Our customers who mould plastic pipe fittings keep asking for a robot to go with the machine, and I'd like us to build one: a floor-standing, six-axis arm with a tool that loads inserts. It picks two flat inserts at a time, about 120 mm across and under 200 g each, and holds them against the mould. With the customer's own tools it also lifts out and stacks heavy fittings, so it needs 150 kg payload and 2,700 mm reach from the base axis to the wrist centre. Axis speeds, base to flange: 110, 110, 100, 170, 170 and 238 degrees a second. It should repeat within ±0.2 mm. Stations stand all round it, so the base must turn at least a full circle. If the software fails at full speed and load, something mechanical has to stop that turn.

The tool face is ISO 9409-1-160-6-M10. The arm runs from our standard cabinet, which stands beside it: 600 V drives, three outputs of 20 A and three of 10 A. The hall gives 6 bar air. It's dusty and gets hosed down, so the connections at the foot must be IP65. Complete with its floor mounting and insert tool it must stay under 2 tonnes, because customers place it with a fork truck (tines 125 × 50 mm). Their own fitters look after it, and they must be able to change a worn wrist within one shift.

Plan on 1,500 a year. These moulders compare fixed quotes line by line, so I want the arm built for 25,000 euros or less without the cabinet. How you make it and who supplies it is up to you.

---

## What 150 kg at 2.7 m asks

The reach is split into 350 mm from the base axis to the shoulder, a 1,250 mm link arm and 1,100 mm to the wrist centre. The flange lies 230 mm further out. Payload alone loads the shoulder (A2) with 150 × 9.81 × 2.58 m = 3.8 kN m. With arm and tool I estimate 9.2 kN m at full stretch.

The cabinet's 20 A and 10 A outputs allow a 27 N m motor (17.5 A) for A1 to A3 and an 11 N m motor (7.5 A) for A4 to A6. Two motor sizes for six axes also serve the price.

## Four choices that set the layout

| Choice | Option | At the brief's limits | Result |
|---|---|---|---|
| Shoulder load | Drive alone | 9,200 / (0.8 × 235) = 49 N m, about 32 A | Over the 20 A output |
| | Counterweight, 0.6 m behind A2 | 6,700 / (9.81 × 0.6) = 1,140 kg | Breaks the 2 t limit |
| | Gas cylinder | Compact, but its charge and seals need checks | Poor fit for customers' fitters |
| | Steel springs | No charge to keep | Chosen |
| Wrist motors | At the wrist | 34.5 kg × 9.81 × 1.44 m further out = 0.49 kN m more on A2 | Uses up A2's margin |
| | Behind the elbow | Needs shafts through the forearm | Chosen |
| Base stop | Fixed | Its own width keeps travel under 360° | Fails the full turn |
| | Trailing | 370° | Chosen |
| Cables across A1 | Slip ring and air joint | 94 cores to carry across | Too dear |
| | Loop in a drum | Cables flex | Chosen |

## Springs that pull hardest when the arm is level

The spring rod pulls on an eye 203 mm from A2. Its lever is about 19 mm with the link arm upright and 200 mm with it level, so the help grows with the load.

Two nested springs, of 28 and 20 mm wire, give about 79 + 42 = 121 N/mm. Level, they are 277 mm shorter than free: 33.5 kN × 0.20 m = 6.7 kN m. They are coiled to opposite hands so that their coils can't lock together. The rod's weakest section is its M24 thread: 33,500 / 353 mm² = 95 MPa. Each stroke from upright to level swings that by ±36 MPa, against about 44 MPa for a rolled thread, so both threads must be rolled.

The drive's worst point isn't full stretch. It comes about 40° forward of upright, where I estimate 5.0 kN m left to carry.

## Torque and speed, axis by axis

At 4,500 rpm a motor turns 27,000°/s, which caps each ratio.

| Axis | Ratio | Needs | Rated | Speed available / asked, °/s |
|---|---|---|---|---|
| A1 | 218 | acceleration only | 4,700 N m | 124 / 110 |
| A2 | 235 | 5,000 N m (estimate), or 5,350 N m with the payload's centre 0.24 m beyond the flange | 5,070 N m | 115 / 110 |
| A3 | 241 | payload 1,960, total about 3,200 N m | 4,900 N m | 112 / 100 |
| A4, A5 | 151 | 1,472 N × 0.47 m = 690 N m, with the payload's centre 0.24 m beyond the flange | 1,000 N m | 179 / 170 |
| A6 | 111 | load up to 0.44 m off axis | 650 N m | 243 / 238 |

Cycloidal reducers suit the repeatability: ±0.2 mm at 2.7 m is only 15 seconds of arc. They bring their own main bearings, and A1's pair carries the whole robot without a slewing ring. Fourteen M16 screws hold the link arm to A2: 14 × 130 kN × 0.15 × 0.1 m = 27 kN m by friction, against a 13 kN m peak.

## Stopping a turn of more than 360°

A block under the turning table meets a loose dog, at ±172° if the dog stands mid-track, and pushes it along a curved track. At ±187°, 2° past the working range, the dog meets a buffer, which folds up over as much as 11° more. I estimate 5.9 kJ in the loaded arm at full speed. The crush tube takes 70 kN × 85 mm = 5.95 kJ and is replaced after a hit. But failed software can run A1 at 124°/s and keep pushing with 12 kN m: 5.9 × (124/110)² + 12 × 0.19 = 9.8 kJ. The buffer must take at least that, and its block, dog, track, screws and dowels the higher force.

## Castings, and what each process asks

At 1,500 a year patterns pay for themselves, and hollow castings avoid the hand work of large weldments. Iron goes where stiffness counts: base, column, link arm and the one-sided wrist body. The forearm is aluminium because its weight loads both A2 and A3.

| Pieces | Material | Process | What it asks |
|---|---|---|---|
| Base, column, link arm, wrist body | ductile iron | sand cast, machined | draft, about 3 mm stock, open ends or ports for cores |
| Forearm, wrist sleeve, wrist cover, swing housing, barrel and head, connector box | A356 | sand cast, machined | the same |
| Springs | spring steel | coiled, ends ground, shot-peened | a centring step at each end |
| Drive tubes, most shafts | 42CrMo4 | turned; splined, keyed or ground where needed | relief where spline cutters run out |
| A6 stub, through shaft | 16MnCr5 | turned, case-hardened, ground | hard tracks for needle rollers |
| Pulleys | C45 | turned, teeth milled | teeth open at one end |
| Tool flange, wrist ring | C45 | turned, drilled | round forms |
| Drum, cable cover, hose guards | DC01 | laser cut, rolled | one radius each |
| Hose bracket | DC01 | laser cut, bent | one bend |
| Floor plate | S355 | plasma cut, drilled | flat outline |
| Fork pockets | S355 hollow section | sawn, drilled | constant section |
| Stop dog | 42CrMo4 | flame cut, milled | stock all round |
| Tool heads, saddles, pillars | 6063-T6, 6061-T6 | sawn; heads and saddles drilled | constant section |

## A wrist that unplugs

The middle motor drives A6 directly, and its neighbours drive A4 and A5 by belts. Three tubes, 47, 37 and 27 mm across, run one inside another to splines at the wrist. Sixteen M8 screws leaning at 45° clamp the joint with 200 kN: 200 × 0.15 × 0.10 m = 3.0 kN m, above A4's 2.4 kN m peak. But each head then presses on the cast sleeve with 17,700 / 69 mm² = 256 MPa, and A356 yields at about 200, so hardened 16 mm washers in wider counterbores must keep the preload. Fitters can reach them from outside, and the wrist comes off with its oil in it.

## Two heads for flat inserts

Each head is an octagon 146 mm across flats, larger than the insert. At 188 mm centres they leave 42 mm between them, through which the carrier's screws are driven. Only a narrow slot in each head is evacuated, about 0.2 litres. I estimate 37 N of hold per head. On an upright face friction gives about 11 N, against 0.2 kg × 30 m/s² = 6 N.

## Bought parts and cables

Motors, reducers, bearings, belts, mitre gears, valves and sockets are bought. Cables enter a box behind the base and leave it through a sealed transit. A 1,630 mm loop crosses A1 inside the drum. Conduits then run behind the link arm's cover and arc over the elbow.

## Assembly and service

The A1 reducer goes under the column, then the base under that. Next come the A2 drive, link arm and spring unit, which is closed under a press. The forearm, drive tubes, bench-built wrist and wrist motors follow, then the harness, covers and tool. The drum's three panels come off without unplugging cables.

## Check against the brief

| Target | Verdict |
|---|---|
| 150 kg | Missed at 0.24 m beyond the flange, where A2 needs 5,000 + 1,472 × 0.24 = 5,350 N m: A2 has about 1% in hand with the payload at the flange; with its centre more than 0.05 m further out, the worst pose exceeds A2's continuous rating. The large motor must give 29 N m: 0.8 × 235 × 29 = 5,450 N m. That is only 2% over an estimate, so A2's load in its worst pose is still to be measured |
| 2,700 mm reach | Met: 350 + 1,250 + 1,100 |
| Six speeds | Met at 4,500 rpm |
| ±0.2 mm | To be tested; position is measured at the motors only |
| Full turn | Met: 370° |
| Mechanical stop | Missed, with 5.95 kJ against 9.8; the buffer alone has 1% in hand at 110°/s, and only once the drive is cut |
| Two inserts, 200 g | To be tested |
| Tool face | Met: six M10 on 160 mm, 100 mm bore, 10 mm pin |
| Cabinet outputs | Met for continuous current, 17.5 A (18.8 A at 29 N m) and 7.5 A; acceleration peaks, up to about 45 A on A2, are to be tested with the cabinet, whose peak rating we must ask for; if it is lower, every axis whose peak exceeds it must accelerate more gently |
| 6 bar air | Met at the regulator, whose range is 0.5 to 8 bar; the ejector has no stated pressure, so it must be bought to work at 6 bar or less |
| IP65 | To be tested; the motor socket and transit are bought to IP65, but the data socket and air bulkhead have no stated rating, so both must be bought to IP65 |
| Under 2 t | Met on estimate: budget 1,512 kg, pieces add up to about 1,710 kg; to be weighed |
| Fork tines | Met for size: 144 × 100 mm clear in the tighter pocket. The tines must also spread to 1,090 mm over their outsides; if customers' trucks can't, the column must be made narrower there and the pockets moved inward |
| Wrist change in a shift | To be tested |
| 1,500 a year | Not shown; served by sand casting, laser cutting and sawn stock, but machine hours and suppliers' capacity are to be worked out |
| 25,000 euros | Not costed; served by two motor sizes, castings and plain springs, but every line needs a quote before release |

Weak spots that stay open:
- The drum loop flexes on about 60 mm, where its thickest cables want 68 mm. It needs inspection, and the 9 mm power cables of A4 to A6 must be split into ones of 8 mm or less.
- The elbow conduits with A3 folded right back, and the tool's hoses near the ends of A6, bend to about half the usual radius; the air conduit at the ends of A4 bends to about 60% of it. Cell programs should avoid those positions until longer conduits and hoses, led in wider arcs, are drawn.
- Springs worked from upright to level every cycle may need renewal after about 300,000 strokes. How many the moulders make in a year is still to be asked; a longer life takes longer, less stressed springs. If one breaks the arm may sink, so A2's brake must hold it without them: (9,200 + 350) / 235 = 41 N m. Two long studs must let the springs relax before the barrel's head comes off.
- A4 and A6 have software limits only. If those fail the hoses can tear, so both axes need mechanical stops.
- Thick places in the castings may hold voids, so first castings get sectioned.

None of the changes asked for above is in the model that follows; they hold up its release, as do a crash test of the A1 buffer at 124°/s, with the drive still pushing and the payload's centre 0.24 m beyond the flange, a bench test of A2's brake and the measurement of A2's load.

design.py (build123d, millimetres) builds the pieces and their assembly, and ends with product, the parts list, where each made piece names the folder of its shop programs. Part 1 of 6:

FILE: design.py
"""Six-axis floor robot: 150 kg payload, 2700 mm reach, spring counterbalancer, in-line wrist, twin suction tool."""
import math
from bisect import bisect
from collections import defaultdict
from contextlib import contextmanager
from functools import cache
from itertools import accumulate
from types import SimpleNamespace as Sizes

from build123d import *


# Each link is drawn in its own frame: x forward, y to the robot's left, z up.
X, Y, Z = Vector(1, 0, 0), Vector(0, 1, 0), Vector(0, 0, 1)

# ---- Axes
SHOULDER_X, SHOULDER_Z, LINK, DROP, FOREARM, HAND = 350, 750, 1250, 55, 1100, 230
POSE = {"A1": 40, "A2": -72, "A3": 52, "A4": 0, "A5": 110, "A6": -11}
# The controller keeps these ranges; buffers stand beyond them on A1, A2, A3 and A5
RANGE = {"A1": (-185, 185), "A2": (-146, 0), "A3": (-119, 155), "A4": (-350, 350), "A5": (-125, 125), "A6": (-350, 350)}
PAYLOAD, OVERRUN = 150, 2

# ---- Shop sizes
STOCK, DRAFT, LEAD_IN, PLAY, SUNK = 3, 1.5, 0.5, 0.04, 0.5
CORE_TANGENTS = (2.5, 8, 17, 29, 43, 57, 69, 79, 87)
PITCH = {3: 0.5, 4: 0.7, 5: 0.8, 6: 1, 8: 1.25, 10: 1.5, 12: 1.75, 16: 2, 20: 2.5, 24: 3}
FINE = {8: 1, 10: 1, 16: 1.5}  # the pitches of nipples (DIN 71412), fittings and plugs (DIN 906, DIN 908)
CLEAR = {3: 3.4, 4: 4.5, 5: 5.5, 6: 6.6, 8: 9, 10: 11, 12: 13.5, 16: 17.5, 24: 25}
HEAD = {3: 5.5, 4: 7, 5: 8.5, 6: 10, 8: 13, 10: 16, 12: 18, 16: 24}
BUTTON = {5: 9.5, 6: 10.5}
SET_SCREW, SET_SCREW_ANGLE = 6, 186.5  # M6x6, across from the key and between two teeth
SHRUNK, DRAWN_ON = 0.035, 0.015  # interference of hubs that go on warm, H7/s6, and of those that a screw draws on cold, H7/p6
# DIN 6885 A, each for shafts up to the given diameter; the low key follows part 3
SMALL_KEY, CROSS_KEY, MOTOR_KEY, LARGE_KEY, LOW_KEY = KEYS = [
    Sizes(name="Small key", shaft=17, w=5, h=5, length=18, sunk=3), Sizes(name="Cross key", shaft=22, w=6, h=6, length=18, sunk=3.5),
    Sizes(name="Motor key", shaft=30, w=8, h=7, length=40, sunk=4), Sizes(name="Large key", shaft=35, w=10, h=8, length=22, sunk=5),
    Sizes(name="Low key", shaft=38, w=10, h=6, length=18, sunk=3.7)]
BEARINGS = {"6802": (15, 24, 5), "6002": (15, 32, 9), "6302": (15, 42, 13), "6004": (20, 42, 12), "6305": (25, 62, 17), "6907": (35, 55, 10), "6007": (35, 62, 14), "6009": (45, 75, 16)}
SPLINE = Sizes(module=0.5, length=20, relief=8, backlash=0.04)  # involute, 20 degrees, centred on its flanks
CIRCLIP = Sizes(groove=14.3, w=1.1, t=1, outer=18.5)  # DIN 471 15x1
SHIMS = {15: 21, 20: 26, 25: 35}  # DIN 988

# ---- Bought drives. A reducer's z runs from its output face to its input; bolts are (circle, count, thread).
REDUCERS = {
    "A1": Sizes(out=380, nose=440, flange=500, z0=125, z1=155, body=420, length=165, bolts=(470, 20, 12), out_bolts=(300, 12, 16), pilot=200, bore=46, ratio=49, torque=4900),
    "A2": Sizes(out=290, nose=330, flange=410, z0=5, z1=95, body=330, length=125, bolts=(372, 20, 12), out_bolts=(200, 14, 16), pilot=140, bore=56, ratio=235, torque=7000),
    "A3": Sizes(out=244, nose=280, flange=332, z0=14, z1=27, body=280, length=117, bolts=(308, 20, 10), out_bolts=(190, 18, 12), pilot=130, bore=42, ratio=241, torque=4900),
    "A4": Sizes(out=132, nose=150, flange=180, z0=16, z1=28, body=150, length=76, bolts=(166, 16, 6), out_bolts=(92, 12, 10), pilot=62, bore=45, ratio=151, torque=1000,
                race=(110, 140, 16), races=(14, 50), dowels=[(46, 0)]),  # two 40 degree angular-contact bearings, back to back
    "Wrist": Sizes(out=132, nose=154, flange=180, z0=12, z1=34, body=150, length=53, bolts=(166, 24, 6), out_bolts=(106, 14, 8), pilot=62, bore=45, ratio=151, torque=1000,
                   race=(120, 150, 16), races=(14,), dowels=[(53, 0)]),  # A5, on a crossed roller bearing
    "A6": Sizes(out=118, nose=136, flange=168, z0=12, z1=30, body=136, length=53, bolts=(153, 18, 6), out_bolts=(78, 10, 8), pilot=50, bore=40, ratio=111, torque=650,
                race=(90, 130, 16), races=(12,), dowels=[(39, 0)]),  # on a crossed roller bearing
}
LARGE = Sizes(name="Large", flange=190, plate=16, body=164, length=240, spigot=180, shaft=32, reach=58, bolts=(215, 4, 12), slot=0, key_at=44, kg=25, torque=27, amps=17.5, plug=40)
SMALL = Sizes(name="Small", flange=126, plate=12, body=126, length=215, spigot=110, shaft=24, reach=69, bolts=(130, 4, 8), slot=2.5, key_at=43.5, kg=11.5, torque=11, amps=7.5, plug=23)
PILOT, DOWEL_D, DOWEL_AT, GEAR_FACE = 3, 8, [(30, 0)], 12
MOTOR_SEAT = 50  # the length over which a gear is shrunk onto a large motor's shaft
# Oil plugs in the cases, as (diameter, z, angles); A1 is filled through the column
OIL_PORTS = {"A1": (440, 48, (-60,)), "A2": (410, 50, (90, -126)), "A3": (280, 49, (90, -90))}
SOCKET_BACK, SOCKET_APART, SOCKET_HIGH, RESOLVER_PLUG = 165, 44, 22, 23

# ---- Floor plate, base, drum and connector box
FLOOR_SIZE, FLOOR_T, ANCHOR_AT = 1040, 25.4, 460
FOOT_R, FOOT_WAVE, FOOT_T, SKIRT_R, SKIRT_Z = 467, 15, 27, 418, 95
FOOT_BOLT_R, FOOT_BOLT_STEP, FOOT_PIN_R, FOOT_PIN_ANGLES, FOOT_PIN_D = 450, 62, 438, (12, 102), 16
FOOT_PIN = Sizes(shank=23, tight=0.03, play=0.08, nose=9, flats=12)  # one round and one flat-sided, which takes up a little error of pitch each way
TROUGH_Z, PEDESTAL_Z, PEDESTAL_T, BOX_SEAT_TOP = 22, 150, 22, 232
HAUNCH = [(300, TROUGH_Z), (260, 28), (239, 40), (229, 62)]  # blends the pedestal into the trough
DRUM_R, DRUM_T, DRUM_Z0, DRUM_Z1, DRUM_SCREW_Z = 410, 1.9, 97, 303, 108
DRUM_FRONT, DRUM_REAR = Sizes(span=179.6, screws=(-80, -35, 8, 45, 80)), Sizes(span=72, screws=(-28, 28))
DRUM_NOTCH = Sizes(span=25, deep=76)  # for the stop track
BOX_X, BOX_Z, BOX_W, BOX_H, BOX_DEEP, BOX_WALL, BOX_PORT, LID_T = -462, 135, 360, 190, 200, 8, 100, 4.76
TRANSIT = Sizes(d=80, length=20, collar=100, bundle=43)  # seals and grips the harness where it leaves the box
BOARD_W, BOARD_H, BOARD_T, STANDOFF = 150, 130, 1.6, 10
# A1's trailing stop: a dog whose finger reaches in under the table, where a block pushes it along a track round A1 until it meets a buffer
# A buffer folds up and stops the loaded robot from full speed at full reach, and is then renewed
DOG = Sizes(r=441, plate=50.8, high=46, under=13, finger=30, tip=358, flank=8, root=7, travel=15, play=0.5)  # flank and travel in degrees
CRUSH = Sizes(d=40, wall=3, length=128, foot=10, cap=2, nose=2, high=24, angle=30, stroke=85, kn=70)
TRACK = Sizes(w=90, h=76.2, slot=54, seat=4, floor=29, ledge=39, end=22, sink=16.5, bolts=[(0, y) for y in (-75, -25, 25, 75)], dowels=[(0, -50), (0, 50)], dowel=16)
TRACK_LID = Sizes(half=21, w=66, t=9.53, screws_r=476.5, screws=8, pitch=5.5)
STOP_BLOCK = Sizes(r=375, bar=(60, 70, 30), sink=17, bolts=[(-13, -17), (-13, 17)], dowel=[(11, 0)])

# ---- Column; rows are (x, y0, y1, z0, z1, fullness, height of the widest line, taper)
TABLE_R, TABLE_Z, TABLE_TOP, COLUMN_WALL = 412, 305, 372, 11
COLUMN_ROWS = [(-560, 50, 190, 565, 675, 2.6, 620, 0), (-538, 22, 240, 515, 702, 2.8, 610, 0), (-470, 12, 305, 440, 722, 3, 585, 0),
               (-380, 20, 338, 375, 735, 3, 555, 0), (-250, 70, 368, 300, 765, 3, 530, 0), (-100, 125, 398, 245, 830, 3.2, 530, 0),
               (50, 142, 410, 245, 900, 3.3, 580, 0), (200, 144, 388, 305, 952, 3, 680, 0), (350, 144, 338, 430, 968, 2.7, 745, 0),
               (450, 144, 295, 545, 944, 2.7, 750, 0), (520, 146, 255, 630, 872, 2.6, 750, 0), (556, 160, 218, 712, 788, 2.5, 750, 0)]
SHOULDER_D, SHOULDER_Y, SHOULDER_W, A2_MOTOR_Y = 452, 135, 88, 192
# The horn that sweeps up from the table to the outer trunnion; rows are (z, x0, x1, y0, y1, fullness, y of the longest line, taper)
HORN_ROWS = [(318, -225, 235, -388, -175, 2, -285, 0), (350, -292, 185, -398, -190, 2.1, -302, 0), (378, -358, 105, -396, -228, 2.3, -314, 0),
             (410, -428, 0, -380, -268, 2.8, -322, 0), (445, -492, -108, -350, -293, 3.6, -325, 0), (480, -528, -185, -348, -303, 5, -326, 0),
             (525, -552, -260, -348, -305, 7, -327, 0), (570, -559, -322, -349, -306, 8, -328, 0), (610, -559, -364, -352, -306, 8, -329, 0),
             (690, -552, -440, -352, -306, 7, -329, 0), (710, -546, -460, -351, -307, 6, -329, 0), (718, -534, -476, -346, -312, 5, -329, 0)]
HORN_WALL, HORN_ROOF = 11, (436, -430, -140, -336, -308, 2.6, -322, 0)
HORN_RECESS = [(-540, 574), (-532, 700), (-478, 700), (-356, 574)]
WINDOW_AT, WINDOW_SIZE, WINDOW_TILT = (305, 738), (200, 160), 22
A1_MODULE, A1_PINION, A1_WHEEL, A1_FACE, A1_MOTOR_ANGLE, A1_MOTOR_Z = 3, 22, 98, 28, 136, 376
A1_BACKLASH, PINION_HUB_D, PINION_HUB = 0.1, 50, MOTOR_SEAT - A1_FACE
POCKET_W, POCKET_H, POCKET_WALL, POCKET_LENGTH, POCKET_X, POCKET_Y, POCKET_Z = 200, 120, 10, 470, -305, (-352, 412), 503
POCKET_SHIFT, POCKET_GRIP, POCKET_BAR, POCKET_BOLTS = (-85, 130), 33, (190, 80, 20), [(x, z) for x in (-75, 0, 75) for z in (-24, 24)]
A2_STOP = Sizes(r=255, angle=206, d=60, tight=0.06, deep=52, neck=44, buffer=70, width=36, lug_at=245, lug_r=20)

# ---- Counterbalancer; z runs from the trunnions to the rod eye
PIVOT, EYE, BALANCER_Y = (-484, 622), (-198, -45), -150
BARREL_D, BARREL_BORE, BARREL_BACK, BARREL_FRONT, BARREL_BOLTS, TRUNNION_Y = 276, 244, -225, 410, (282, 6, 12), 149
LUG_T, LUG_GAP, LUG_BORE, PIN_D, BUSH_D, ROD_D, ROD_THREAD, HEAD_T, HEAD_SEAT = 41, 6, 46, 40, 44, 40, 24, 22, 20.5
ROD_GROUND = ROD_D - 0.06  # with its chrome the rod is 40 f7, the shaft size of an ISO 3547 wrapped bush
EYE_D, EYE_T, EYE_SHANK, EYE_SLOT, EAR_T = 80, 38.1, 85, 46, 65
EAR = Sizes(r=62, root=(-110, 5), root_r=78, rib=(-130, 62), rib_r=72, step=22)  # the link arm's outer lug for the rod eye, and the rib over it
SPRING_STEP = 12  # each spring is centred on a step at both ends
SPRINGS = {"Outer spring": Sizes(wire=28, outer=236, coils=8.5, seat=0, hand="right"), "Inner spring": Sizes(wire=20, outer=168, coils=11.5, seat=SPRING_STEP, hand="left")}
SPRING_FREE, ROD_LENGTH, SPRING_PLATE_T = 640, 725, 22  # the springs push with 8 to 35 kN

# ---- Link arm; rows are (z, y0, y1, x0, x1, fullness, parting, taper toward the outer face)
LINK_ROWS = [(-140, -58, 28, -118, 118, 4, 0, 0.05), (-95, -98, 32, -180, 180, 4.5, 0, 0.05), (-20, -150, 34, -211, 211, 4.6, 0, 0.08),
             (70, -228, 34, -206, 206, 4.2, 0, 0.22), (165, -283, 30, -188, 188, 3.7, 0, 0.36), (340, -326, 0, -176, 176, 3.5, 0, 0.38),
             (520, -358, -50, -164, 164, 3.5, 0, 0.35), (720, -381, -98, -150, 150, 3.5, 0, 0.32), (900, -392, -130, -139, 139, 3.5, 0, 0.28),
             (1000, -392, -148, -134, 134, 3.5, 0, 0.24), (1090, -345, -166, -135, 135, 4, 0, 0.14), (1170, -305, -168, -148, 148, 4.5, 0, 0.08),
             (1250, -278, -168, -160, 160, 5, 0, 0.06)]
LINK_WALL, HUB_D, HUB_Y, HUB_W, HUB_FLOOR, HUB_RECESS, CAP_Y, CAP_T, CAP_SCREWS = 9, 392, 40, 105, 10, 280, -58, 3.04, (260, 4, 5)
ELBOW_R, ELBOW_Y, ELBOW_FLOOR, ELBOW_RECESS = 160, -165, -208, 232
COVER_ARC, COVER_W, COVER_T, COVER_SLOT, DUCT_DEEP = [(175, -278), (580, -356), (990, -384)], 112, 1.9, 80, 152
LINK_CLAMPS = [(188, -126), (1050, -240)]
LINK_BOSS_X, LINK_BOSSES, LINK_PORTS, PORT_D = 88, [(288, -312), (455, -342)], [(450, -26), (850, -118)], 60

# ---- Forearm, about the A4 line; rows are (x, z0, z1, -y1, -y0, fullness, parting, taper)
TAIL_X, NOSE_X, ARM_WALL, MOTOR_PLATE_T, MOTOR_STEP = -213, 558, 12, 19.05, 144
ARM_ROWS = [(TAIL_X - STOCK, -236, 236, -88, 88, 6, 0, 0), (-120, -230, 236, -94, 94, 4.5, 0, 0), (-30, -212, 230, -102, 104, 3.5, 0, 0),
            (100, -172, 190, -116, 122, 2.7, 0, 0), (230, -140, 146, -126, 130, 2.2, 0, 0), (400, -122, 124, -122, 122, 2, 0, 0),
            (NOSE_X + STOCK, -113, 113, -113, 113, 2, 0, 0)]
ARM_BOSS_D, ARM_FLAT_Y, A3_MOTOR_Y, ARM_BEARING_X, NOSE_PILOT, NOSE_BOLTS = 366, -100, 122, -152, 110, (140, 12, 10)
VALVE_SCREWS, A5_INPUT_D = [(-50, 0), (50, 0)], 38
ARM_CLAMP_AT, ARM_CLAMP_TURN, VALVE_AT = (235, -6, 160), 20, (270, 134, 15)
# Under the valve block hang, from the rear, a regulator with its gauge, two silencers, the ejector and two outlet elbows
MANIFOLD = Sizes(length=220, top=15, under=60, middle=30, regulator=-88, silencers=[(-42, 0), (-16, 0)], ejector=44, elbows=[(96, -9), (96, 9)])
EJECTOR_H, EJECTOR_SCREWS, ELBOW_HIGH, ELBOW_REACH = 36, [(-22, 0), (22, 0)], 16, 20
# A3's stop: a steel post, shrunk into a lug of the reducer's boss and braced to its bolts; the link arm meets the buffer 1 degree beyond the range, with up to 75 kN
A3_STOP = Sizes(r=220, angle=18, d=45, tight=0.07, deep=70, shoulder=22, neck=34, buffer=50, width=34, root_at=150, root=52, lug=35, lug_deep=84, brace=6.35, span=36)
TAIL_SCREWS = [(y, z) for y in (-72, 72) for z in (-144, -48, 48, 144)] + [(0, -220), (0, 220)]
ELBOW_BOSS, KEEL_BOSS = (-78, -108, -150), (55, -60, -184)

# ---- Wrist, about its centre
SLEEVE_END, SLEEVE_D, RING_D, RING_LENGTH, RING_SCREWS = 700, 214, 164, 58, 16
# The wrist's screws lean at 45 degrees and stand square on a cone of the ring; they pull its shoulder onto the sleeve with 200 kN
CONE = Sizes(r=90, z=-18, outer=94.5, gap=0.5, grip=10, sink=14)
RING_DOWEL, RING_DOWEL_D = [(-98.5, -19.5)], 5  # keeps A4's zero when the wrist is changed
A4_FACE, CHEEK_Y, CHAMBER_Y, COVER_Y, CROWN_Y = -372, -88, -106, -142, -168
WRIST_ROWS = [(A4_FACE - 19, -105, 105, -105, 105, 2, 0, 0), (-340, -106, 104, -104, 104, 2, 0, 0), (-290, -120, 99, -98, 98, 2.2, 0, 0),
              (-235, -124, 90, -93, 93, 2.5, 0, 0), (-197, -124, 78, -86, 86, 2.6, 0, 0), (-168, -122, 60, -56, 56, 2.6, 0, 0), (-142, -118, 30, -18, 18, 2.6, 0, 0)]
CHEEK_R, CHEEK_TAIL_X, CHEEK_TAIL_R, CHEEK_RIM, COVER_GRIP = 85, -246, 70, 21, 8
BALL_R, BALL_FACE, BALL_TOP, NECK_D, NECK_END = 100, -84, 122, 172, 175
FLANGE_D, FLANGE_T, FLANGE_BOLTS, FLANGE_PILOT, FLANGE_PIN = 200, 25, (160, 6, 10), 100, 10  # ISO 9409-1-160-6-M10
FLANGE_REGISTER = REDUCERS["A6"].pilot + 0.08  # eased, so that the reducer's spigot and dowel enter together
A5_APEX, A6_APEX, MITRE_MODULE, MITRE_TEETH, MITRE_TOE, MITRE_BACK, SHIM = -259, -195, 2, 26, 20, 42, 0.5
CARTRIDGE_D, CARTRIDGE_RIM, CARTRIDGE_END, CARTRIDGE_PROUD, CARTRIDGE_SCREW_R, KEEPER_T = 56, 62, 102, 0.15, 38, 3.04
CROSS_D, COLLAR_D, STUB_D, PULLEY_BORE, SLEEVE_BORE, SLEEVE_GROOVE = 20, 25, 15, 18, 38, (52.9, 76, 78.7)
SNOUT_X, SNOUT_BEARING, SEAL_W, A6_CAP_D = -136, -159, 7, 42
# ISO 13050 H8M pulleys and belts; a belt's idler is a third pulley inside its loop, at that distance from the first
BELT_PITCH, CORD, BELT_W, BELT_T, PULLEY_W, RIM, RIM_T, WRIST_TEETH, MOTOR_TEETH = 8, 0.686, 20, 2.4, 21, 3, 1.5, 24, 28
GROOVE = Sizes(deep=3.6, root=2.65, flank=7, tip=1)
BELTS = {"A5 wrist belt": Sizes(length=712, teeth=WRIST_TEETH, centres=-A5_APEX, idler=142), "A6 wrist belt": Sizes(length=584, teeth=WRIST_TEETH, centres=-A6_APEX, idler=128),
         "Motor belt": Sizes(length=512, teeth=MOTOR_TEETH, centres=MOTOR_STEP, idler=None)}
INNER_BELT, OUTER_BELT, IDLER_HUB, IDLER_THROW = 111, 135.5, 28, 5
PULLEY_SEAT, PULLEY_KEY, WASHER_T = 19.5, 9, 3.5  # a wrist pulley's shaft ends inside it, under the washer
MOTOR_X = TAIL_X - MOTOR_PLATE_T
A4_BELT_X = MOTOR_X + SMALL.reach - PULLEY_W
A5_BELT_X = A4_BELT_X - PULLEY_W - RIM_T - 2
# Shafts run from x0 through (diameter, end) steps, outside and in the bore
# The wrist ends in three splined stubs, one inside another, which plug into three tubes in the forearm.
A4_PLUG, A5_PLUG, A6_PLUG, MITRE_KEY, END_FLOAT = -474, -500, -532, 31, 0.5
A5_SHOULDER, A5_COLLAR = A5_APEX - MITRE_BACK - BEARINGS["6305"][2], A4_FACE + PILOT + BEARINGS["6007"][2]
SPLINE_BUSH_D, SPLINE_BUSH, SPLINE_SOCKET = 23, SPLINE.length + SPLINE.relief, SPLINE.length + 4
# While the wrist is off, a bush and two rings hold each tube within the gap of the next; they run free once the splines are in
GUIDE = Sizes(gap=0.3, length=12, seat=24, bush=54, tight=0.04, mouth=1.5)
A4_END, A5_END, A6_END = (FOREARM + x for x in (A4_PLUG + SPLINE.length - 4, A5_PLUG + SPLINE.length - 2, A6_PLUG + SPLINE_BUSH))  # they engage one after another
A6_START = MOTOR_X + SMALL.reach - SPLINE.length
CARTRIDGE_STEPS = [(CROSS_D, MITRE_BACK + BEARINGS["6004"][2]), (COLLAR_D, CARTRIDGE_END - BEARINGS["6004"][2])]
A4_SHAFT = Sizes(x0=A4_BELT_X + BEARINGS["6907"][2] + 1, steps=[(45, ARM_BEARING_X + BEARINGS["6009"][2]), (47, A4_END)], bores=[(40, A4_END)])
A5_SHAFT = Sizes(x0=A5_BELT_X, steps=[(35, A4_BELT_X + BEARINGS["6907"][2]), (37, A5_END - GUIDE.seat), (36, A5_END)], bores=[(30, A5_END)])
A6_SHAFT = Sizes(x0=A6_START, steps=[(27, A6_END - GUIDE.seat), (26, A6_END)], bores=[(SPLINE_BUSH_D, A6_START + SPLINE_BUSH), (22, A6_END - SPLINE_BUSH), (SPLINE_BUSH_D, A6_END)])
# A needle bearing HK1512 in the A5 stub's nose carries the A6 stub behind its mitre gear; the gear that is shrunk onto the nose closes the seat to N6
A5_NOSE, NEEDLE_D, NEEDLE_W = A5_APEX - MITRE_TOE, 21, 12
A5_STUB = Sizes(x0=A5_PLUG, steps=[(32, A4_FACE + PILOT), (35, A5_COLLAR), (40, A5_SHOULDER), (25, A5_NOSE)],
                bores=[(24, A5_PLUG + 5), (22, A5_PLUG + 13), (16, A5_NOSE - NEEDLE_W - END_FLOAT), (NEEDLE_D, A5_NOSE)])
A6_STUB = Sizes(x0=A6_PLUG, steps=[(STUB_D, SNOUT_BEARING + 12)], clips=(A5_PLUG - CIRCLIP.w, A6_APEX - MITRE_BACK - CIRCLIP.w, SNOUT_BEARING + BEARINGS["6002"][2]))
SHORT_CROSS, LONG_CROSS = (Sizes(x0=MITRE_TOE, steps=[*CARTRIDGE_STEPS, (CROSS_D, y - RIM_T), (PULLEY_BORE, y + PULLEY_SEAT)], keys=[(CROSS_D, MITRE_KEY), (PULLEY_BORE, y + PULLEY_KEY)]) for y in (INNER_BELT, OUTER_BELT))
NECK_SHAFT = Sizes(x0=MITRE_TOE, steps=[*CARTRIDGE_STEPS, (CROSS_D, 132)], keys=[(CROSS_D, MITRE_KEY)])
THROUGH = Sizes(x0=-MITRE_BACK - BEARINGS["6302"][2], steps=[(STUB_D, -MITRE_TOE), (CROSS_D, OUTER_BELT - RIM_T), (PULLEY_BORE, OUTER_BELT + PULLEY_SEAT)],
                keys=[(STUB_D, -MITRE_KEY), (PULLEY_BORE, OUTER_BELT + PULLEY_KEY)])
GUARD_D, GUARD_X, GUARD_W, GUARD_LUG = 200, 118, 19.05, 106
# The guard's two shells; places along them are angles from their middles. Their upper corners are cut back to pass the cheek
SHELL = Sizes(middles=(104, -104), span=136, w=56, t=1.9, screws=(-28, 28), shoulder=34, step=39, cut_back=25)
GUARD_SCREWS = [middle + angle for middle in SHELL.middles for angle in SHELL.screws]
WRIST_TIE = (210, -46)  # the hole for the tie that takes the hoses' pull off the block
TRUMPET = Sizes(at=(119, -62), bore=16, d=22, stem=65, grip=57, flare=26)  # the tool's hoses bend over its bell mouth as A6 turns

# ---- Tool; z runs away from the flange
MOUNT_T, CARRIER_T, CARRIER_L, CARRIER_W, CARRIER_BACK, CARRIER_END = 24, 15.88, 380, 220, 280, 70
HEAD_APART, HEAD_FLATS, HEAD_LENGTH = 188, 146, 260
HEAD_BORE, HEAD_WEB, AIR_SLOT = 100, 28, [(-4, -48), (4, -48), (4, 48), (-4, 48)]  # only the slot in the web is evacuated
FACE_T, FACE_SCREWS, FACE_RECESS = 12.7, (118, 6, 6), (58, 0.5)
GASKET_T, GASKET_FITTED = 1, 0.8
# Each head hangs from the carrier by four pillars and a saddle of box tube with bevelled ends
# The pillars pass through the saddle's short wall and stand on its long one, so that the screws clamp solid metal
SADDLE, PILLAR = Sizes(x=40, w=140, h=70, wall=5, length=114, bevel=25), Sizes(d=25, wall=8, length=115, hole=26, sink=9.5)
PILLARS = [(x, y) for x in (-45, 45) for y in (-22, 22)]
# The hoses sag across the front of the tool, from the carrier's corner to a bent bracket that stands outside the sweep of A6's gauge
HOSE_BRACKET = Sizes(t=3.04, radius=3, foot=50, screws_at=40, ends=(-76, 66), top=32, heights=(84, 38), ties=[(-58, 36, 65), (50, 24, -55)], tie_d=6, tie_holes=[(0, -7), (0, 7)])

# ---- Mastering: a cartridge's sprung feeler, pressed down by the probe, drops into a notch pin on the next link
FEELER, NOTCH_D, NOTCH_LENGTH, LONG_NOTCH, BRACKET_W, BRACKET_SCREWS = 20, 6, 8, 32, 19.05, [(0, 0), (16, 0)]
A4_BRACKET, A6_BRACKET = Sizes(x=-348, seat=102, reach=47, notch=SLEEVE_D / 2 - 1), Sizes(x=147, seat=84, reach=74, notch=FLANGE_D / 2)

# ---- Hose clamps
CLAMP_T, CLAMP_FOOT, CLAMP_SCREWS = 28, 6, [(0, -24), (0, 24)]
CLAMPS = {"Trunk clamp": Sizes(d=45, w=70, hoses=(47,)), "Hose clamp": Sizes(d=53, w=70, hoses=(47,)), "Twin hose clamp": Sizes(d=53, w=70, hoses=(47, 107)),
          "Small twin clamp": Sizes(d=22, w=38, hoses=(30, 66)), "Air clamp": Sizes(d=25, w=38, hoses=(30,))}


# ======== Modelling helpers
def at(x, y, z, way=Z):
    """A work plane through a point, looking along way."""
    return Plane((x, y, z), x_dir=Y if abs(way.X) > 0.999 else X - way * way.X, z_dir=way)


def polar(r, angle):
    return r * math.cos(math.radians(angle)), r * math.sin(math.radians(angle))


def circle_of(bolts, first=None):
    """The points of a bolt circle; they straddle the x axis unless the first angle is given."""
    d, count = bolts[:2]
    return [polar(d / 2, (180 / count if first is None else first) + 360 * k / count) for k in range(count)]


def radial(r, angle, z):
    """A work plane on a cylinder about z, looking outward."""
    return Plane((*polar(r, angle), z), x_dir=Z, z_dir=(*polar(1, angle), 0))


def spigot_r(d):
    """The radius of a spigot that slides into a seat of diameter d; the play grows with the size, as the tolerances do."""
    return (d - round(0.06 + d / 2000, 2)) / 2


def outline(points, radius=0):
    with BuildSketch(mode=Mode.PRIVATE) as sketch:
        turn = sum(a[0] * b[1] - a[1] * b[0] for a, b in zip(points, points[1:] + points[:1]))
        Polygon(*(points if turn > 0 else points[::-1]), align=None)
        if radius:
            fillet(sketch.vertices(), radius)
    return sketch.sketch


def oblong(w, h, radius=0, centre=(0, 0)):
    return outline([(centre[0] + i * w / 2, centre[1] + j * h / 2) for i, j in ((-1, -1), (1, -1), (1, 1), (-1, 1))], radius)


def cut_corners(w, h, c):
    return outline([(w, h - c), (w - c, h), (c - w, h), (-w, h - c), (-w, c - h), (c - w, -h), (w - c, -h), (w, c - h)], 12)


def discs(d, points=((0, 0),)):
    with BuildSketch(mode=Mode.PRIVATE) as sketch:
        with Locations(*points):
            Circle(d / 2)
    return sketch.sketch


def pear(a, ra, b, rb):
    """Two circles and the tangents between them."""
    a, b = Vector(a), Vector(b)
    way = math.degrees(math.atan2((b - a).Y, (b - a).X))
    side = math.degrees(math.acos((ra - rb) / (b - a).length))
    on = lambda centre, r, angle: centre + Vector(polar(r, way + angle))
    with BuildSketch(mode=Mode.PRIVATE) as sketch:
        with BuildLine():
            ThreePointArc(on(a, ra, side), on(a, ra, 180), on(a, ra, -side))
            Line(on(a, ra, -side), on(b, rb, -side))
            ThreePointArc(on(b, rb, -side), on(b, rb, 0), on(b, rb, side))
            Line(on(b, rb, side), on(a, ra, side))
        make_face()
    return sketch.sketch


def bow(r0, r1, angle, aside=0, radius=0):
    """A part of a ring, to both sides of x. Each end lies parallel to the radius at angle, and aside beyond it."""
    a, b = (angle + math.degrees(math.asin(aside / r)) for r in (r0, r1))
    with BuildSketch(mode=Mode.PRIVATE) as sketch:
        with BuildLine():
            Line(polar(r0, -a), polar(r1, -b))
            ThreePointArc(polar(r1, -b), (r1, 0), polar(r1, b))
            Line(polar(r1, b), polar(r0, a))
            ThreePointArc(polar(r0, a), (r0, 0), polar(r0, -a))
        make_face()
        if radius:
            fillet(sketch.vertices(), radius)
    return sketch.sketch


def prism(plane, sketch, amount, mode=Mode.ADD, taper=0):
    extrude(plane * sketch, abs(amount), dir=plane.z_dir * math.copysign(1, amount), taper=taper, mode=mode, clean=False)


def turned(profile, plane=Plane.XY, mode=Mode.ADD, radius=0):
    """Revolves (r, z) corners about the plane's normal. A third number chamfers that corner; radius rounds all off the axis."""
    with BuildSketch(mode=Mode.PRIVATE) as sketch:
        add(outline(chamfered(profile)))
        if radius:
            fillet([v for v in sketch.vertices() if v.X > 0], radius)
    revolve(Plane(plane.origin, x_dir=plane.x_dir, z_dir=-plane.y_dir) * sketch.sketch, Axis(plane.origin, plane.z_dir), mode=mode, clean=False)


def chamfered(profile):
    points = []
    for before, corner, after in zip(profile[-1:] + profile[:-1], profile, profile[1:] + profile[:1]):
        here = Vector(corner[:2])
        spots = [here + (Vector(p[:2]) - here).normalized() * corner[2] for p in (before, after)] if len(corner) > 2 else [here]
        points += [(p.X, p.Y) for p in spots]
    return points


def tube(outer, inner, z0, z1, plane=Plane.XY, mode=Mode.ADD):
    turned([(inner / 2, z0), (outer / 2, z0), (outer / 2, z1), (inner / 2, z1)], plane, mode)


def boss(plane, d, deep, stock=STOCK, draft=3):
    """A cast boss whose finished face lies in the plane."""
    turned([(0, stock), (d / 2, stock), (d / 2 + (deep + stock) * math.tan(math.radians(draft)), -deep), (0, -deep)], plane)


def cast_pad(plane, w, h, deep, stock=STOCK):
    """A cast, drafted pad whose finished face lies in the plane."""
    grow = (deep + stock) * math.tan(math.radians(4))
    loft([plane.offset(stock) * oblong(w, h, 10), plane.offset(-deep) * oblong(w + 2 * grow, h + 2 * grow, 10 + grow)], ruled=True, clean=False)


def section(x, y0, y1, z0, z1, n, mid, taper):
    """The outline across X: n 2 is an ellipse, 6 nearly square. Both halves lean in from mid by the draft, and lose taper of their height toward y0."""
    y, half, edges = (y0 + y1) / 2, (y1 - y0) / 2, []
    for high in (z1 - mid, z0 - mid):
        lean, fine = math.tan(math.radians(DRAFT)) * abs(high), []
        for k in range(401):
            c, s = math.cos(k * math.pi / 400), math.sin(k * math.pi / 400)
            across, rise = math.copysign(abs(c) ** (2 / n), c), s ** (2 / n) if 0 < k < 400 else 0
            fine.append(Vector(x, y + (half - lean * rise) * across, mid + high * rise * (1 - taper * (1 - across) / 2)))
        run = [0, *accumulate((b - a).length for a, b in zip(fine, fine[1:]))]
        spots = [(bisect(run, s := run[-1] * k / 14) - 1, s) for k in range(1, 14)]
        points = [fine[0], *(fine[i] + (fine[i + 1] - fine[i]) * ((s - run[i]) / (run[i + 1] - run[i])) for i, s in spots), fine[-1]]
        ways = [Vector(0, -lean, way * high).normalized() * (run[-1] / 14) for way in (1, -1)]
        edges.append(Edge.make_spline(points, ways, parameters=list(range(15)), scale=False))
    return Wire(edges)


def core_section(x, *sizes):
    """The same outline for a core, as tangents that stand closest where it is flattest."""
    points = [edge.position_at(k / 400) for edge in section(x, *sizes).edges() for k in range(401)]
    sides = [(c, s, max(p.Y * c + p.Z * s for p in points)) for c, s in (polar(1, side + angle) for side in range(0, 360, 90) for angle in CORE_TANGENTS)]
    return Wire.make_polygon([X * x + Vector(0, h0 * s1 - h1 * s0, h1 * c0 - h0 * c1) / (c0 * s1 - c1 * s0) for (c0, s0, h0), (c1, s1, h1) in zip(sides, sides[1:] + sides[:1])])


def flowing(rows, plane=Plane.XY, count=28, ruled=False, across=section):
    """A smooth solid along the plane's X, lofted through even steps on curves that pass through the rows. The largest cores are ruled from step to step."""
    steps = [math.hypot(b[0] - a[0], max(abs(v - u) for u, v in zip(a[1:5], b[1:5]))) for a, b in zip(rows, rows[1:])]
    rates = [[(v - u) / h for u, v in zip(a, b)] for a, b, h in zip(rows, rows[1:], steps)]
    slopes = [rates[0], *([2 * p * q / (p + q) if p * q > 0 else 0 for p, q in zip(a, b)] for a, b in zip(rates, rates[1:])), rates[-1]]
    wires = []
    for i in range(count):
        s, k = i * sum(steps) / (count - 1), 0
        while k < len(steps) - 1 and s > steps[k]:
            s, k = s - steps[k], k + 1
        t, h = s / steps[k], steps[k]
        wires.append(plane * across(*((1 + 2 * t) * (1 - t) ** 2 * a + t * (1 - t) ** 2 * h * p + t * t * (3 - 2 * t) * b + t * t * (t - 1) * h * q
                                      for a, b, p, q in zip(rows[k], rows[k + 1], slopes[k], slopes[k + 1]))))
    return Solid.make_loft(wires, ruled)


def inset(rows, wall):
    """The rows of the room inside a wall."""
    near = [(rows[max(k - 1, 0)], rows[min(k + 1, len(rows) - 1)]) for k in range(len(rows))]
    return [(r[0], *(r[i] + wall * math.hypot(1, (b[i] - a[i]) / (b[0] - a[0])) * (1 if i % 2 else -1) for i in range(1, 5)), *r[5:]) for r, (a, b) in zip(rows, near)]


def join(shape, mode=Mode.ADD):
    add(shape, mode=mode, clean=False)


# ======== Machined features. Each cuts the open part from a plane that looks toward the tool, and is listed for the programs.
FEATURES, CUTS = [], []


def listed(kind, name, plane, **sizes):
    FEATURES.append(Sizes(kind=kind, name=name, plane=plane, **sizes))


def cut(*tools):
    if CUTS:
        CUTS[-1].extend(tools)
    else:
        join(list(tools), Mode.SUBTRACT)


@contextmanager
def machining():
    """Takes all the features inside off a casting in one cut."""
    CUTS.append([])
    yield
    cut(*CUTS.pop())


def faced(name, plane, d, hole=0, rise=STOCK + 1):
    """A round face or seat: all within d is cleared down to the plane. hole is what is open already."""
    cut(Solid.make_cylinder(d / 2, rise, plane))
    listed("round", name, plane, d=d, hole=hole, rise=rise)


def milled(name, plane, sketch, rise=STOCK + 1, wall=0):
    """A flat or pocket of any convex outline, cleared down to the plane. wall is the height of a cored pocket's sides."""
    cut(Solid.extrude((plane * sketch).face(), plane.z_dir * max(rise, wall)))
    listed("flat", name, plane, sketch=sketch, rise=rise, wall=wall)


def channel(name, plane, sizes, rise):
    """A curved slot with the sizes of a bow, cleared down to the plane."""
    sketch = bow(*sizes)
    cut(Solid.extrude((plane * sketch).face(), plane.z_dir * rise))
    listed("channel", name, plane, sketch=sketch, bow=sizes, rise=rise)


def island(name, plane, sketch, around, rise):
    """An outline that is left standing on the plane; all within around of it is cleared."""
    box = sketch.bounding_box()
    cut(Solid.extrude((plane * (oblong(box.size.X + 2 * around, box.size.Y + 2 * around, centre=tuple(box.center())) - sketch)).face(), plane.z_dir * rise))
    listed("island", name, plane, sketch=sketch, around=around, rise=rise)


def spigot(name, plane, d, outer, rise):
    """A round boss that is left standing on the plane."""
    tube(outer + 30, d, 0, rise, plane, Mode.SUBTRACT)
    listed("spigot", name, plane, d=d, outer=outer, rise=rise)


def hole_cut(plane, points, profile):
    with BuildPart(mode=Mode.PRIVATE) as tool:
        turned(profile)
    cut(*[plane.location * Pos(*p) * tool.part.solid() for p in points])


def bored(name, plane, d, deep, hole=0, lead=LEAD_IN):
    """A fitting bore with its lead-in: bored to H7 up to 100 across, circle-milled above. hole is what is open already."""
    hole_cut(plane, [(0, 0)], [(0, 0), *([(d / 2 + lead, 0)] if lead else []), (d / 2, -lead), (d / 2, -deep), (0, -deep)])
    listed("bore", name, plane, d=d, deep=deep, hole=hole, lead=lead)


def point_of(d):
    """The length of a 118 degree drill point."""
    return d / 2 / math.tan(math.radians(59))


def mouth(d, sink, above):
    return [(0, above), (sink[0] / 2, above), (sink[0] / 2, -sink[1]), (d / 2, -sink[1])] if sink else [(0, above), (d / 2, above)]


def drilled(name, plane, points, d, deep, sink=None, ream=False, above=0):
    """Drilled or reamed holes; sink is a counterbore's (diameter, depth), above what stands over the plane there."""
    hole_cut(plane, points, mouth(d, sink, above) + [(d / 2, -deep), (0, -deep - point_of(d))])
    listed("hole", name, plane, points=points, d=d, deep=deep, sink=sink, ream=ream, above=above, thread=None)


def countersunk(name, plane, m, deep):
    """A hole for an ISO 10642 screw whose head lies just under the plane."""
    r, top = CLEAR[m] / 2, 1.12 * m + SUNK
    hole_cut(plane, [(0, 0)], [(0, 0), (top, 0), (r, r - top), (r, -deep), (0, -deep)])
    listed("hole", name, plane, points=[(0, 0)], d=2 * r, deep=deep, sink=(2 * top, 0), ream=False, above=0, thread=None)


def tapped(name, plane, points, m, deep, sink=None, above=0, fine=False):
    """Metric threads, drilled three pitches deeper."""
    pitch = (FINE if fine else PITCH)[m]
    core, end = round(m - pitch + 0.01, 1), deep + 3 * pitch
    hole_cut(plane, points, mouth(m, sink, above) + [(m / 2, -deep), (core / 2, -deep), (core / 2, -end), (0, -end - point_of(core))])
    listed("hole", name, plane, points=points, d=core, deep=end, sink=sink, ream=False, above=above, thread=(m, deep, pitch))


def lathed(profile):
    """The turned body of a piece, about z."""
    turned(profile)
    listed("profile", "profile", Plane.XY, points=chamfered(profile))


def key_shape(key, tight=0):
    half, r = (key.length - key.w) / 2, (key.w - tight) / 2
    return pear((-half, 0), r, (half, 0), r)


def key_for(d):
    return next(key for key in KEYS if d <= key.shaft)


def key_seat(d, z):
    """A P9 keyseat on the +x side of a shaft."""
    key = key_for(d)
    milled("keyseat", radial(d / 2 - key.sunk, 0, z), key_shape(key, 0.03), key.sunk)


def keyway(d, z0, z1):
    """A keyway on the +x side of a bore."""
    key = key_for(d)
    reach = d / 2 + key.h - key.sunk + 0.3
    prism(at(0, 0, z0), oblong(reach, key.w, centre=(reach / 2, 0)), z1 - z0, Mode.SUBTRACT)
    listed("keyway", "keyway", Plane.XY, w=key.w, reach=reach, z0=z0, z1=z1)


def groove(name, outer, d, z0, z1):
    tube(outer + 2, d, z0, z1, mode=Mode.SUBTRACT)
    listed("recess", name, Plane.XY, outer=outer, d=d, z0=z0, z1=z1)


def bore_groove(name, bore, d, z0, z1):
    tube(d, bore - 2, z0, z1, mode=Mode.SUBTRACT)
    listed("bore recess", name, Plane.XY, bore=bore, d=d, z0=z0, z1=z1)


def spline_teeth(d):
    return round(d / SPLINE.module) - 2


def spline_outline(d, backlash, crest=0):
    teeth, root = spline_teeth(d), d / 2 - 2.25 * SPLINE.module
    low, middle, tip = flank(teeth, SPLINE.module, backlash)
    side = [(root, low[1])] * (low[0] > root + 0.02) + [low, middle, (tip[0] + crest, tip[1])]
    return [polar(r, 360 * k / teeth + hand * a) for k in range(teeth) for hand in (-1, 1) for r, a in side[::-hand]]


def spline(d, z0, z1):
    """Hobbed teeth on a shaft of diameter d."""
    prism(at(0, 0, z0), discs(d + 2) - outline(spline_outline(d, SPLINE.backlash)), z1 - z0, Mode.SUBTRACT)
    listed("spline", "spline", Plane.XY, teeth=spline_teeth(d), z0=z0, z1=z1)


def splined_end(d, end, inward):
    """A spline at a shaft's end, and the relief that the hob runs out into."""
    inner = end + inward * SPLINE.length
    groove("hob relief", d, d - 2.4, *sorted((inner, inner + inward * SPLINE.relief)))
    spline(d, *sorted((end, inner)))


def spline_socket(d, z0, z1):
    """Broached teeth for a spline of diameter d, in a bore of d - 2."""
    points = spline_outline(d, 0, 0.12)
    prism(at(0, 0, z0), outline(points), z1 - z0, Mode.SUBTRACT)
    listed("socket", "spline", Plane.XY, points=points, z0=z0, z1=z1)


def set_screw_hole(hub, outer):
    """The thread through the wall of one of the HUBS, from the given diameter."""
    bore, z = HUBS[hub]
    tapped("set screw", radial(outer / 2, SET_SCREW_ANGLE, z), CENTRE, SET_SCREW, (outer - bore) / 2 + 3)


# ======== Work planes and hole patterns that mating pieces share
A1R, A2R, A3R, A4R, WRIST_R, A6R = REDUCERS.values()
CENTRE = [(0, 0)]
SIDE = at(0, 0, 0, -Y)  # x forward, y up, seen from the robot's right
FOOT_BOLTS = [tuple(Vector(FOOT_BOLT_R, k * FOOT_BOLT_STEP).rotate(Axis.Z, a))[:2] for a in (45, 135, 225, 315) for k in (-1, 0, 1)]
FOOT_PINS = [polar(FOOT_PIN_R, angle) for angle in FOOT_PIN_ANGLES]
BOX_SEAT = at(BOX_X, 0, BOX_Z, -X)
BOX_SCREWS, EARTH_AT = [(x, y) for x in (-85, 85) for y in (-30, 55)], (-85, 12)
EARTH_WASHER_T = 0.8  # pressed flat, and drawn without its teeth
LID_SCREWS = [(x * (BOX_W / 2 - 12), y * (BOX_H / 2 - 12)) for x in (-1, 1) for y in (-1, 1)]
DRUM_PANELS = {"Front drum": (DRUM_FRONT, 0), "Left rear drum": (DRUM_REAR, 126.2), "Rear drum": (DRUM_REAR, -126.2)}
BASE_CLAMP = Plane((*polar(335, 220), TROUGH_Z + 4), x_dir=(*polar(1, 220), 0), z_dir=Z)
TABLE_CLAMP = Plane((*polar(315, 138), TABLE_Z), x_dir=(*polar(1, 138), 0), z_dir=-Z)
TRACK_SEAT = at(-DOG.r, 0, BOX_SEAT_TOP)
BLOCK_SEAT = at(STOP_BLOCK.r, 0, TABLE_Z, -Z)
FRONT_CLAMP, HUB_CLAMP = at(362, 15, TABLE_TOP - 4), at(150, -120, TABLE_TOP + 4)
A1_CENTRES = A1_MODULE * (A1_PINION + A1_WHEEL) / 2
A1_MOTOR = at(*polar(A1_CENTRES, A1_MOTOR_ANGLE), A1_MOTOR_Z)
A2_SEAT, A2_MOTOR = at(SHOULDER_X, SHOULDER_Y, SHOULDER_Z, -Y), at(SHOULDER_X, A2_MOTOR_Y, SHOULDER_Z, Y)
LUG_FACES = [at(PIVOT[0], BALANCER_Y + side * (TRUNNION_Y + LUG_GAP + LUG_T), PIVOT[1], Y * side) for side in (-1, 1)]
POCKET_SEATS = [at(POCKET_X + shift, y, POCKET_Z, Y * side) for side, shift, y in zip((-1, 1), POCKET_SHIFT, POCKET_Y)]
POST_SEAT = A2_SEAT.shift_origin(A2_SEAT.from_local_coords(polar(A2_STOP.r, A2_STOP.angle)))
LUG_LEAD = math.degrees(math.acos((A2_STOP.r ** 2 + A2_STOP.lug_at ** 2 - (A2_STOP.buffer / 2 + A2_STOP.lug_r) ** 2) / (2 * A2_STOP.r * A2_STOP.lug_at)))
STOP_LUGS = [A2_STOP.angle + 90 + end + side * (OVERRUN + LUG_LEAD) for end, side in zip(RANGE["A2"], (-1, 1))]
ALONG_HORN, HORN_FLOOR = Plane((0, 0, 0), x_dir=Z, z_dir=Y), POCKET_SEATS[0].reverse().offset(POCKET_GRIP)
PIN_SCREWS = [(-30, 0), (30, 0)]
ALONG_LINK = Plane((0, 0, 0), x_dir=Z, z_dir=-X)
LINK_PROFILE = Plane((250, 0, 0), x_dir=Z, z_dir=-X)  # x up the link arm, y to the left
HUB_FACE, ELBOW_FACE = at(0, HUB_Y, 0, Y), at(0, ELBOW_Y, LINK, Y)
EYE_FACE = at(EYE[0], BALANCER_Y - EYE_SLOT / 2 - EAR_T, EYE[1], -Y)
LINK_GATE = at(0, -72, 640, Y)
LINK_CLAMP_SEATS = [at(0, y, z, -Y) for z, y in LINK_CLAMPS]
ALONG_ARM = Plane((0, 0, 0), x_dir=X, z_dir=-Y)
A3_SEAT, A3_MOTOR = at(0, ELBOW_Y + A3R.z1, DROP, -Y), at(0, A3_MOTOR_Y, DROP, Y)
STOP_AT = polar(A3_STOP.r, A3_STOP.angle)
BRACE_BOLTS = [p for p in circle_of(A3R.bolts) if Vector(p).get_angle(Vector(STOP_AT)) < A3_STOP.span]
STOP_SEAT, ARM_CLAMP, VALVE_SEAT = A3_SEAT.shift_origin(A3_SEAT.from_local_coords(STOP_AT)), at(*ARM_CLAMP_AT).rotated((0, 0, ARM_CLAMP_TURN)), at(*VALVE_AT, Y)
TAIL_CLAMP = Plane((-160, 100, 180), x_dir=Z, z_dir=Y)
AIR_CLAMP = Plane((490, 122, 5), x_dir=Z, z_dir=Y)
TAIL, NOSE = at(TAIL_X, 0, 0, -X), at(NOSE_X, 0, 0, X)

BRIDGE, KEEPER_SCREWS = at(ARM_BEARING_X, 0, 0, -X), [(-46, 0), (46, 0)]
BELT_PORTS = [at(-158, 97, z, Y) for z in (-90, 90)]
A5_SEAT, A6_SEAT = at(0, CHEEK_Y + WRIST_R.z1, 0, -Y), at(NECK_END, 0, 0, X)
CARTRIDGE_SCREWS = [(0, -CARTRIDGE_SCREW_R), (0, CARTRIDGE_SCREW_R)]
SNOUT, SNOUT_SCREWS, OIL_WAYS = at(SNOUT_X, 0, 0, X), [(-28, 0), (28, 0)], [(0, -46), (0, 46)]
WRIST_PLUGS = [at(-305, 103, 0, Y), at(-235, 94, 0, Y)]
SWING_PLUGS = [Plane(at(0, 0, 0, Y).location * radial(BALL_R, angle, BALL_TOP - BALL_R).location) for angle in (75, 125)]
WRIST_PAD, WRIST_PAD_HOLES = at(-352, -110, -14, -Y), [(0, -11), (0, 11)]
A4_BRACKET_SEAT, A6_BRACKET_SEAT = Plane((A4_BRACKET.x, A4_BRACKET.seat, 0), x_dir=-X, z_dir=Y), at(A6_BRACKET.x, -A6_BRACKET.seat, 0, -Y)
# Each cartridge lies over its notch with A2 at -90, A3 at 90 and the other axes at 0
A1_NOTCH, A3_NOTCH_R, A3_NOTCH_Y, A5_NOTCH = radial(432, 182, TABLE_Z + 11).origin, 177, ELBOW_Y + 7, Plane((0, BALL_FACE, -BALL_R), x_dir=Z, z_dir=-Y)
NOTCHES = {"A1": at(*A1_NOTCH), "A2": POST_SEAT.offset(SHOULDER_Y), "A3": at(-A3_NOTCH_R, A3_NOTCH_Y, DROP, -Y),
           "A4": radial(A4_BRACKET.notch, 0, FOREARM + A4_BRACKET.x - A4_BRACKET.reach - SLEEVE_END), "A5": A5_NOTCH,
           "A6": radial(A6_BRACKET.notch, 180, A6_BRACKET.x + A6_BRACKET.reach - HAND + FLANGE_T)}
A3_NOTCH_SEAT = NOTCHES["A3"].offset(A3_NOTCH_Y - A3_SEAT.origin.Y)
GAUGES = {"A1": NOTCHES["A1"].offset(FEELER), "A2": at(polar(A2_STOP.r, A2_STOP.angle)[0], -FEELER, polar(A2_STOP.r, A2_STOP.angle)[1], -Y),
          "A3": at(-A3_NOTCH_R, A3_NOTCH_Y - FEELER, LINK, -Y), "A5": A5_NOTCH.offset(FEELER)}
COVER_CURVE = Edge.make_three_point_arc(*COVER_ARC)
COVER_CENTRE, COVER_RADIUS = COVER_CURVE.arc_center, COVER_CURVE.radius
COVER_SCREWS = [(side * (COVER_W / 2 - 7), along) for side in (-1, 1) for along in (0.03, 0.35, 0.66, 0.97)]


def cover_screw_plane(x, along):
    p = COVER_CURVE.position_at(along)
    out = (p - COVER_CENTRE).normalized()
    return at(x, p.Y, p.X, Vector(0, out.Y, out.X))


def stop_lug(outward=0):
    """The outline of the forearm's lug for the A3 stop."""
    return pear(polar(A3_STOP.root_at, A3_STOP.angle), A3_STOP.root + outward, STOP_AT, A3_STOP.lug + outward)


def eye_ear(outward=0):
    """The outline of the link arm's flat lug for the rod eye."""
    return pear(EYE, EAR.r + outward, EAR.root, EAR.root_r + outward)


def cheek(inward=0):
    """The outline of the wrist's cheek and its cover."""
    return pear((CHEEK_TAIL_X, 0), CHEEK_TAIL_R - inward, (0, 0), CHEEK_R - inward)


CHEEK_SCREWS = [polar(CHEEK_R - 11, a) for a in (-90, -45, 0, 45, 90)] + [(CHEEK_TAIL_X - CHEEK_TAIL_R + 11, 0)] + [
    (CHEEK_TAIL_X * k / 4, side * (CHEEK_R - 11 - (CHEEK_R - CHEEK_TAIL_R) * k / 4)) for k in (1, 2, 3, 4) for side in (-1, 1)]


def pulley_r(teeth):
    return teeth * BELT_PITCH / 2 / math.pi - CORD


def belt_line(belt, out, idler_y):
    """The arcs (start, middle, end, length) of a belt's loop, that far outside the pulleys' tips."""
    r = pulley_r(belt.teeth) + out
    wheels = [Vector(0, 0), Vector(belt.centres, 0)] + ([Vector(belt.idler, idler_y)] if belt.idler else [])
    leaving = [math.degrees(math.atan2((b - a).Y, (b - a).X)) - 90 for a, b in zip(wheels, wheels[1:] + wheels[:1])]
    arcs = []
    for k, centre in enumerate(wheels):
        wrap = (leaving[k] - leaving[k - 1]) % 360
        arcs.append((*[centre + Vector(polar(r, leaving[k - 1] + wrap * u)) for u in (0, 0.5, 1)], r * math.radians(wrap)))
    return arcs


def idler_height(belt):
    """Where the idler stands when the belt is taut."""
    low, high = 1, 30
    for _ in range(20):
        arcs = belt_line(belt, CORD, y := (low + high) / 2)
        length = sum(arc[3] + (arc[0] - before[2]).length for before, arc in zip(arcs[-1:] + arcs, arcs))
        low, high = (low, y) if length > belt.length else (y, high)
    return round(y, 1)


IDLER_SCREWS = {axis: (belt.idler - belt.centres - IDLER_THROW, idler_height(belt)) for axis in ("A5", "A6") for belt in [BELTS[f"{axis} wrist belt"]]}


# ======== Castings: the outer body with its stock, the room that the cores leave, and the machined piece
def foot_outline(r, wave, z):
    return Face(Wire([Edge.make_spline([Vector(*polar(r - wave * math.cos(math.radians(4 * a)), a), z) for a in range(180, 540, 9)], periodic=True)]))


def foot_pockets():
    """The floors of the pockets for the foot bolts and locating pins."""
    return [Rot(0, 0, angle) * oblong(100, 190, 26, (FOOT_BOLT_R + 20, 0)) for angle in (45, 135, 225, 315)] + [
        pear(polar(FOOT_PIN_R + 13, angle), 32, polar(FOOT_PIN_R + 44, angle), 32) for angle in FOOT_PIN_ANGLES]


@cache
def base_body():
    with BuildPart() as part:
        loft([foot_outline(FOOT_R + 1, FOOT_WAVE, -STOCK), foot_outline(FOOT_R, FOOT_WAVE, FOOT_T - 2), foot_outline(SKIRT_R + 9, 2, SKIRT_Z - 9), foot_outline(SKIRT_R - 2, 0, SKIRT_Z)], ruled=True)
        turned([(0, SKIRT_Z - 5), (DRUM_R + 0.1, SKIRT_Z - 5), (DRUM_R - 0.6, 120), (0, 120)])
        turned([(190, TROUGH_Z), (398, TROUGH_Z), (401, 190), (190, 190)], mode=Mode.SUBTRACT, radius=38)  # trough for the cable loop
        turned([(0, 10), (HAUNCH[0][0], 10), *HAUNCH, (218, 134), (198, PEDESTAL_Z + STOCK), (0, PEDESTAL_Z + STOCK)])
        prism(at(BOX_X + 22, 0, 4), oblong(44, 220, 8), BOX_SEAT_TOP + STOCK - 4)  # wall for the connector box
        cast_pad(BASE_CLAMP, 40, 76, 10, stock=0)
        for pocket in foot_pockets():
            prism(at(0, 0, FOOT_T + STOCK), pocket, SKIRT_Z - FOOT_T, Mode.SUBTRACT, taper=-3)
    return part.part


@cache
def base_underside():
    roof = PEDESTAL_Z - PEDESTAL_T - STOCK
    with BuildPart() as part:
        turned([(0, -30), (224, -30), (225, -STOCK), (200, roof, 6), (A1R.pilot / 2 - STOCK, roof), (A1R.pilot / 2 - STOCK - 2, PEDESTAL_Z + 30), (0, PEDESTAL_Z + 30)])
        for angle in range(0, 360, 90):
            prism(at(0, 0, -STOCK), pear(polar(205, angle), 10, polar(FOOT_R, angle), 10), STOCK + 6, taper=10)  # channels under the drains
    return part.part


@cache
def base_room():
    with BuildPart() as part:
        tube(BOX_PORT, 0, -80, 45, BOX_SEAT)
    return part.part


def column_horn():
    with BuildPart() as part:
        join(flowing(HORN_ROWS, ALONG_HORN, 26))
        turned([(0, TABLE_Z), (TABLE_R - 8, TABLE_Z), (TABLE_R - 8, TABLE_Z + 10), (309, TABLE_TOP - 8), (0, TABLE_TOP - 8)], mode=Mode.SUBTRACT)
    return part.part


def column_horn_room():
    """The horn's foot is hollow, and open under the table."""
    with BuildPart() as part:
        join(flowing(inset(HORN_ROWS, HORN_WALL)[:4] + [HORN_ROOF], ALONG_HORN, 6, ruled=True, across=core_section))
        turned([(270, TABLE_Z), (TABLE_R - 18, TABLE_Z), (TABLE_R - 18, TABLE_Z + 30), (600, TABLE_TOP), (600, POCKET_Z), (270, POCKET_Z)], mode=Mode.INTERSECT)
    return part.part
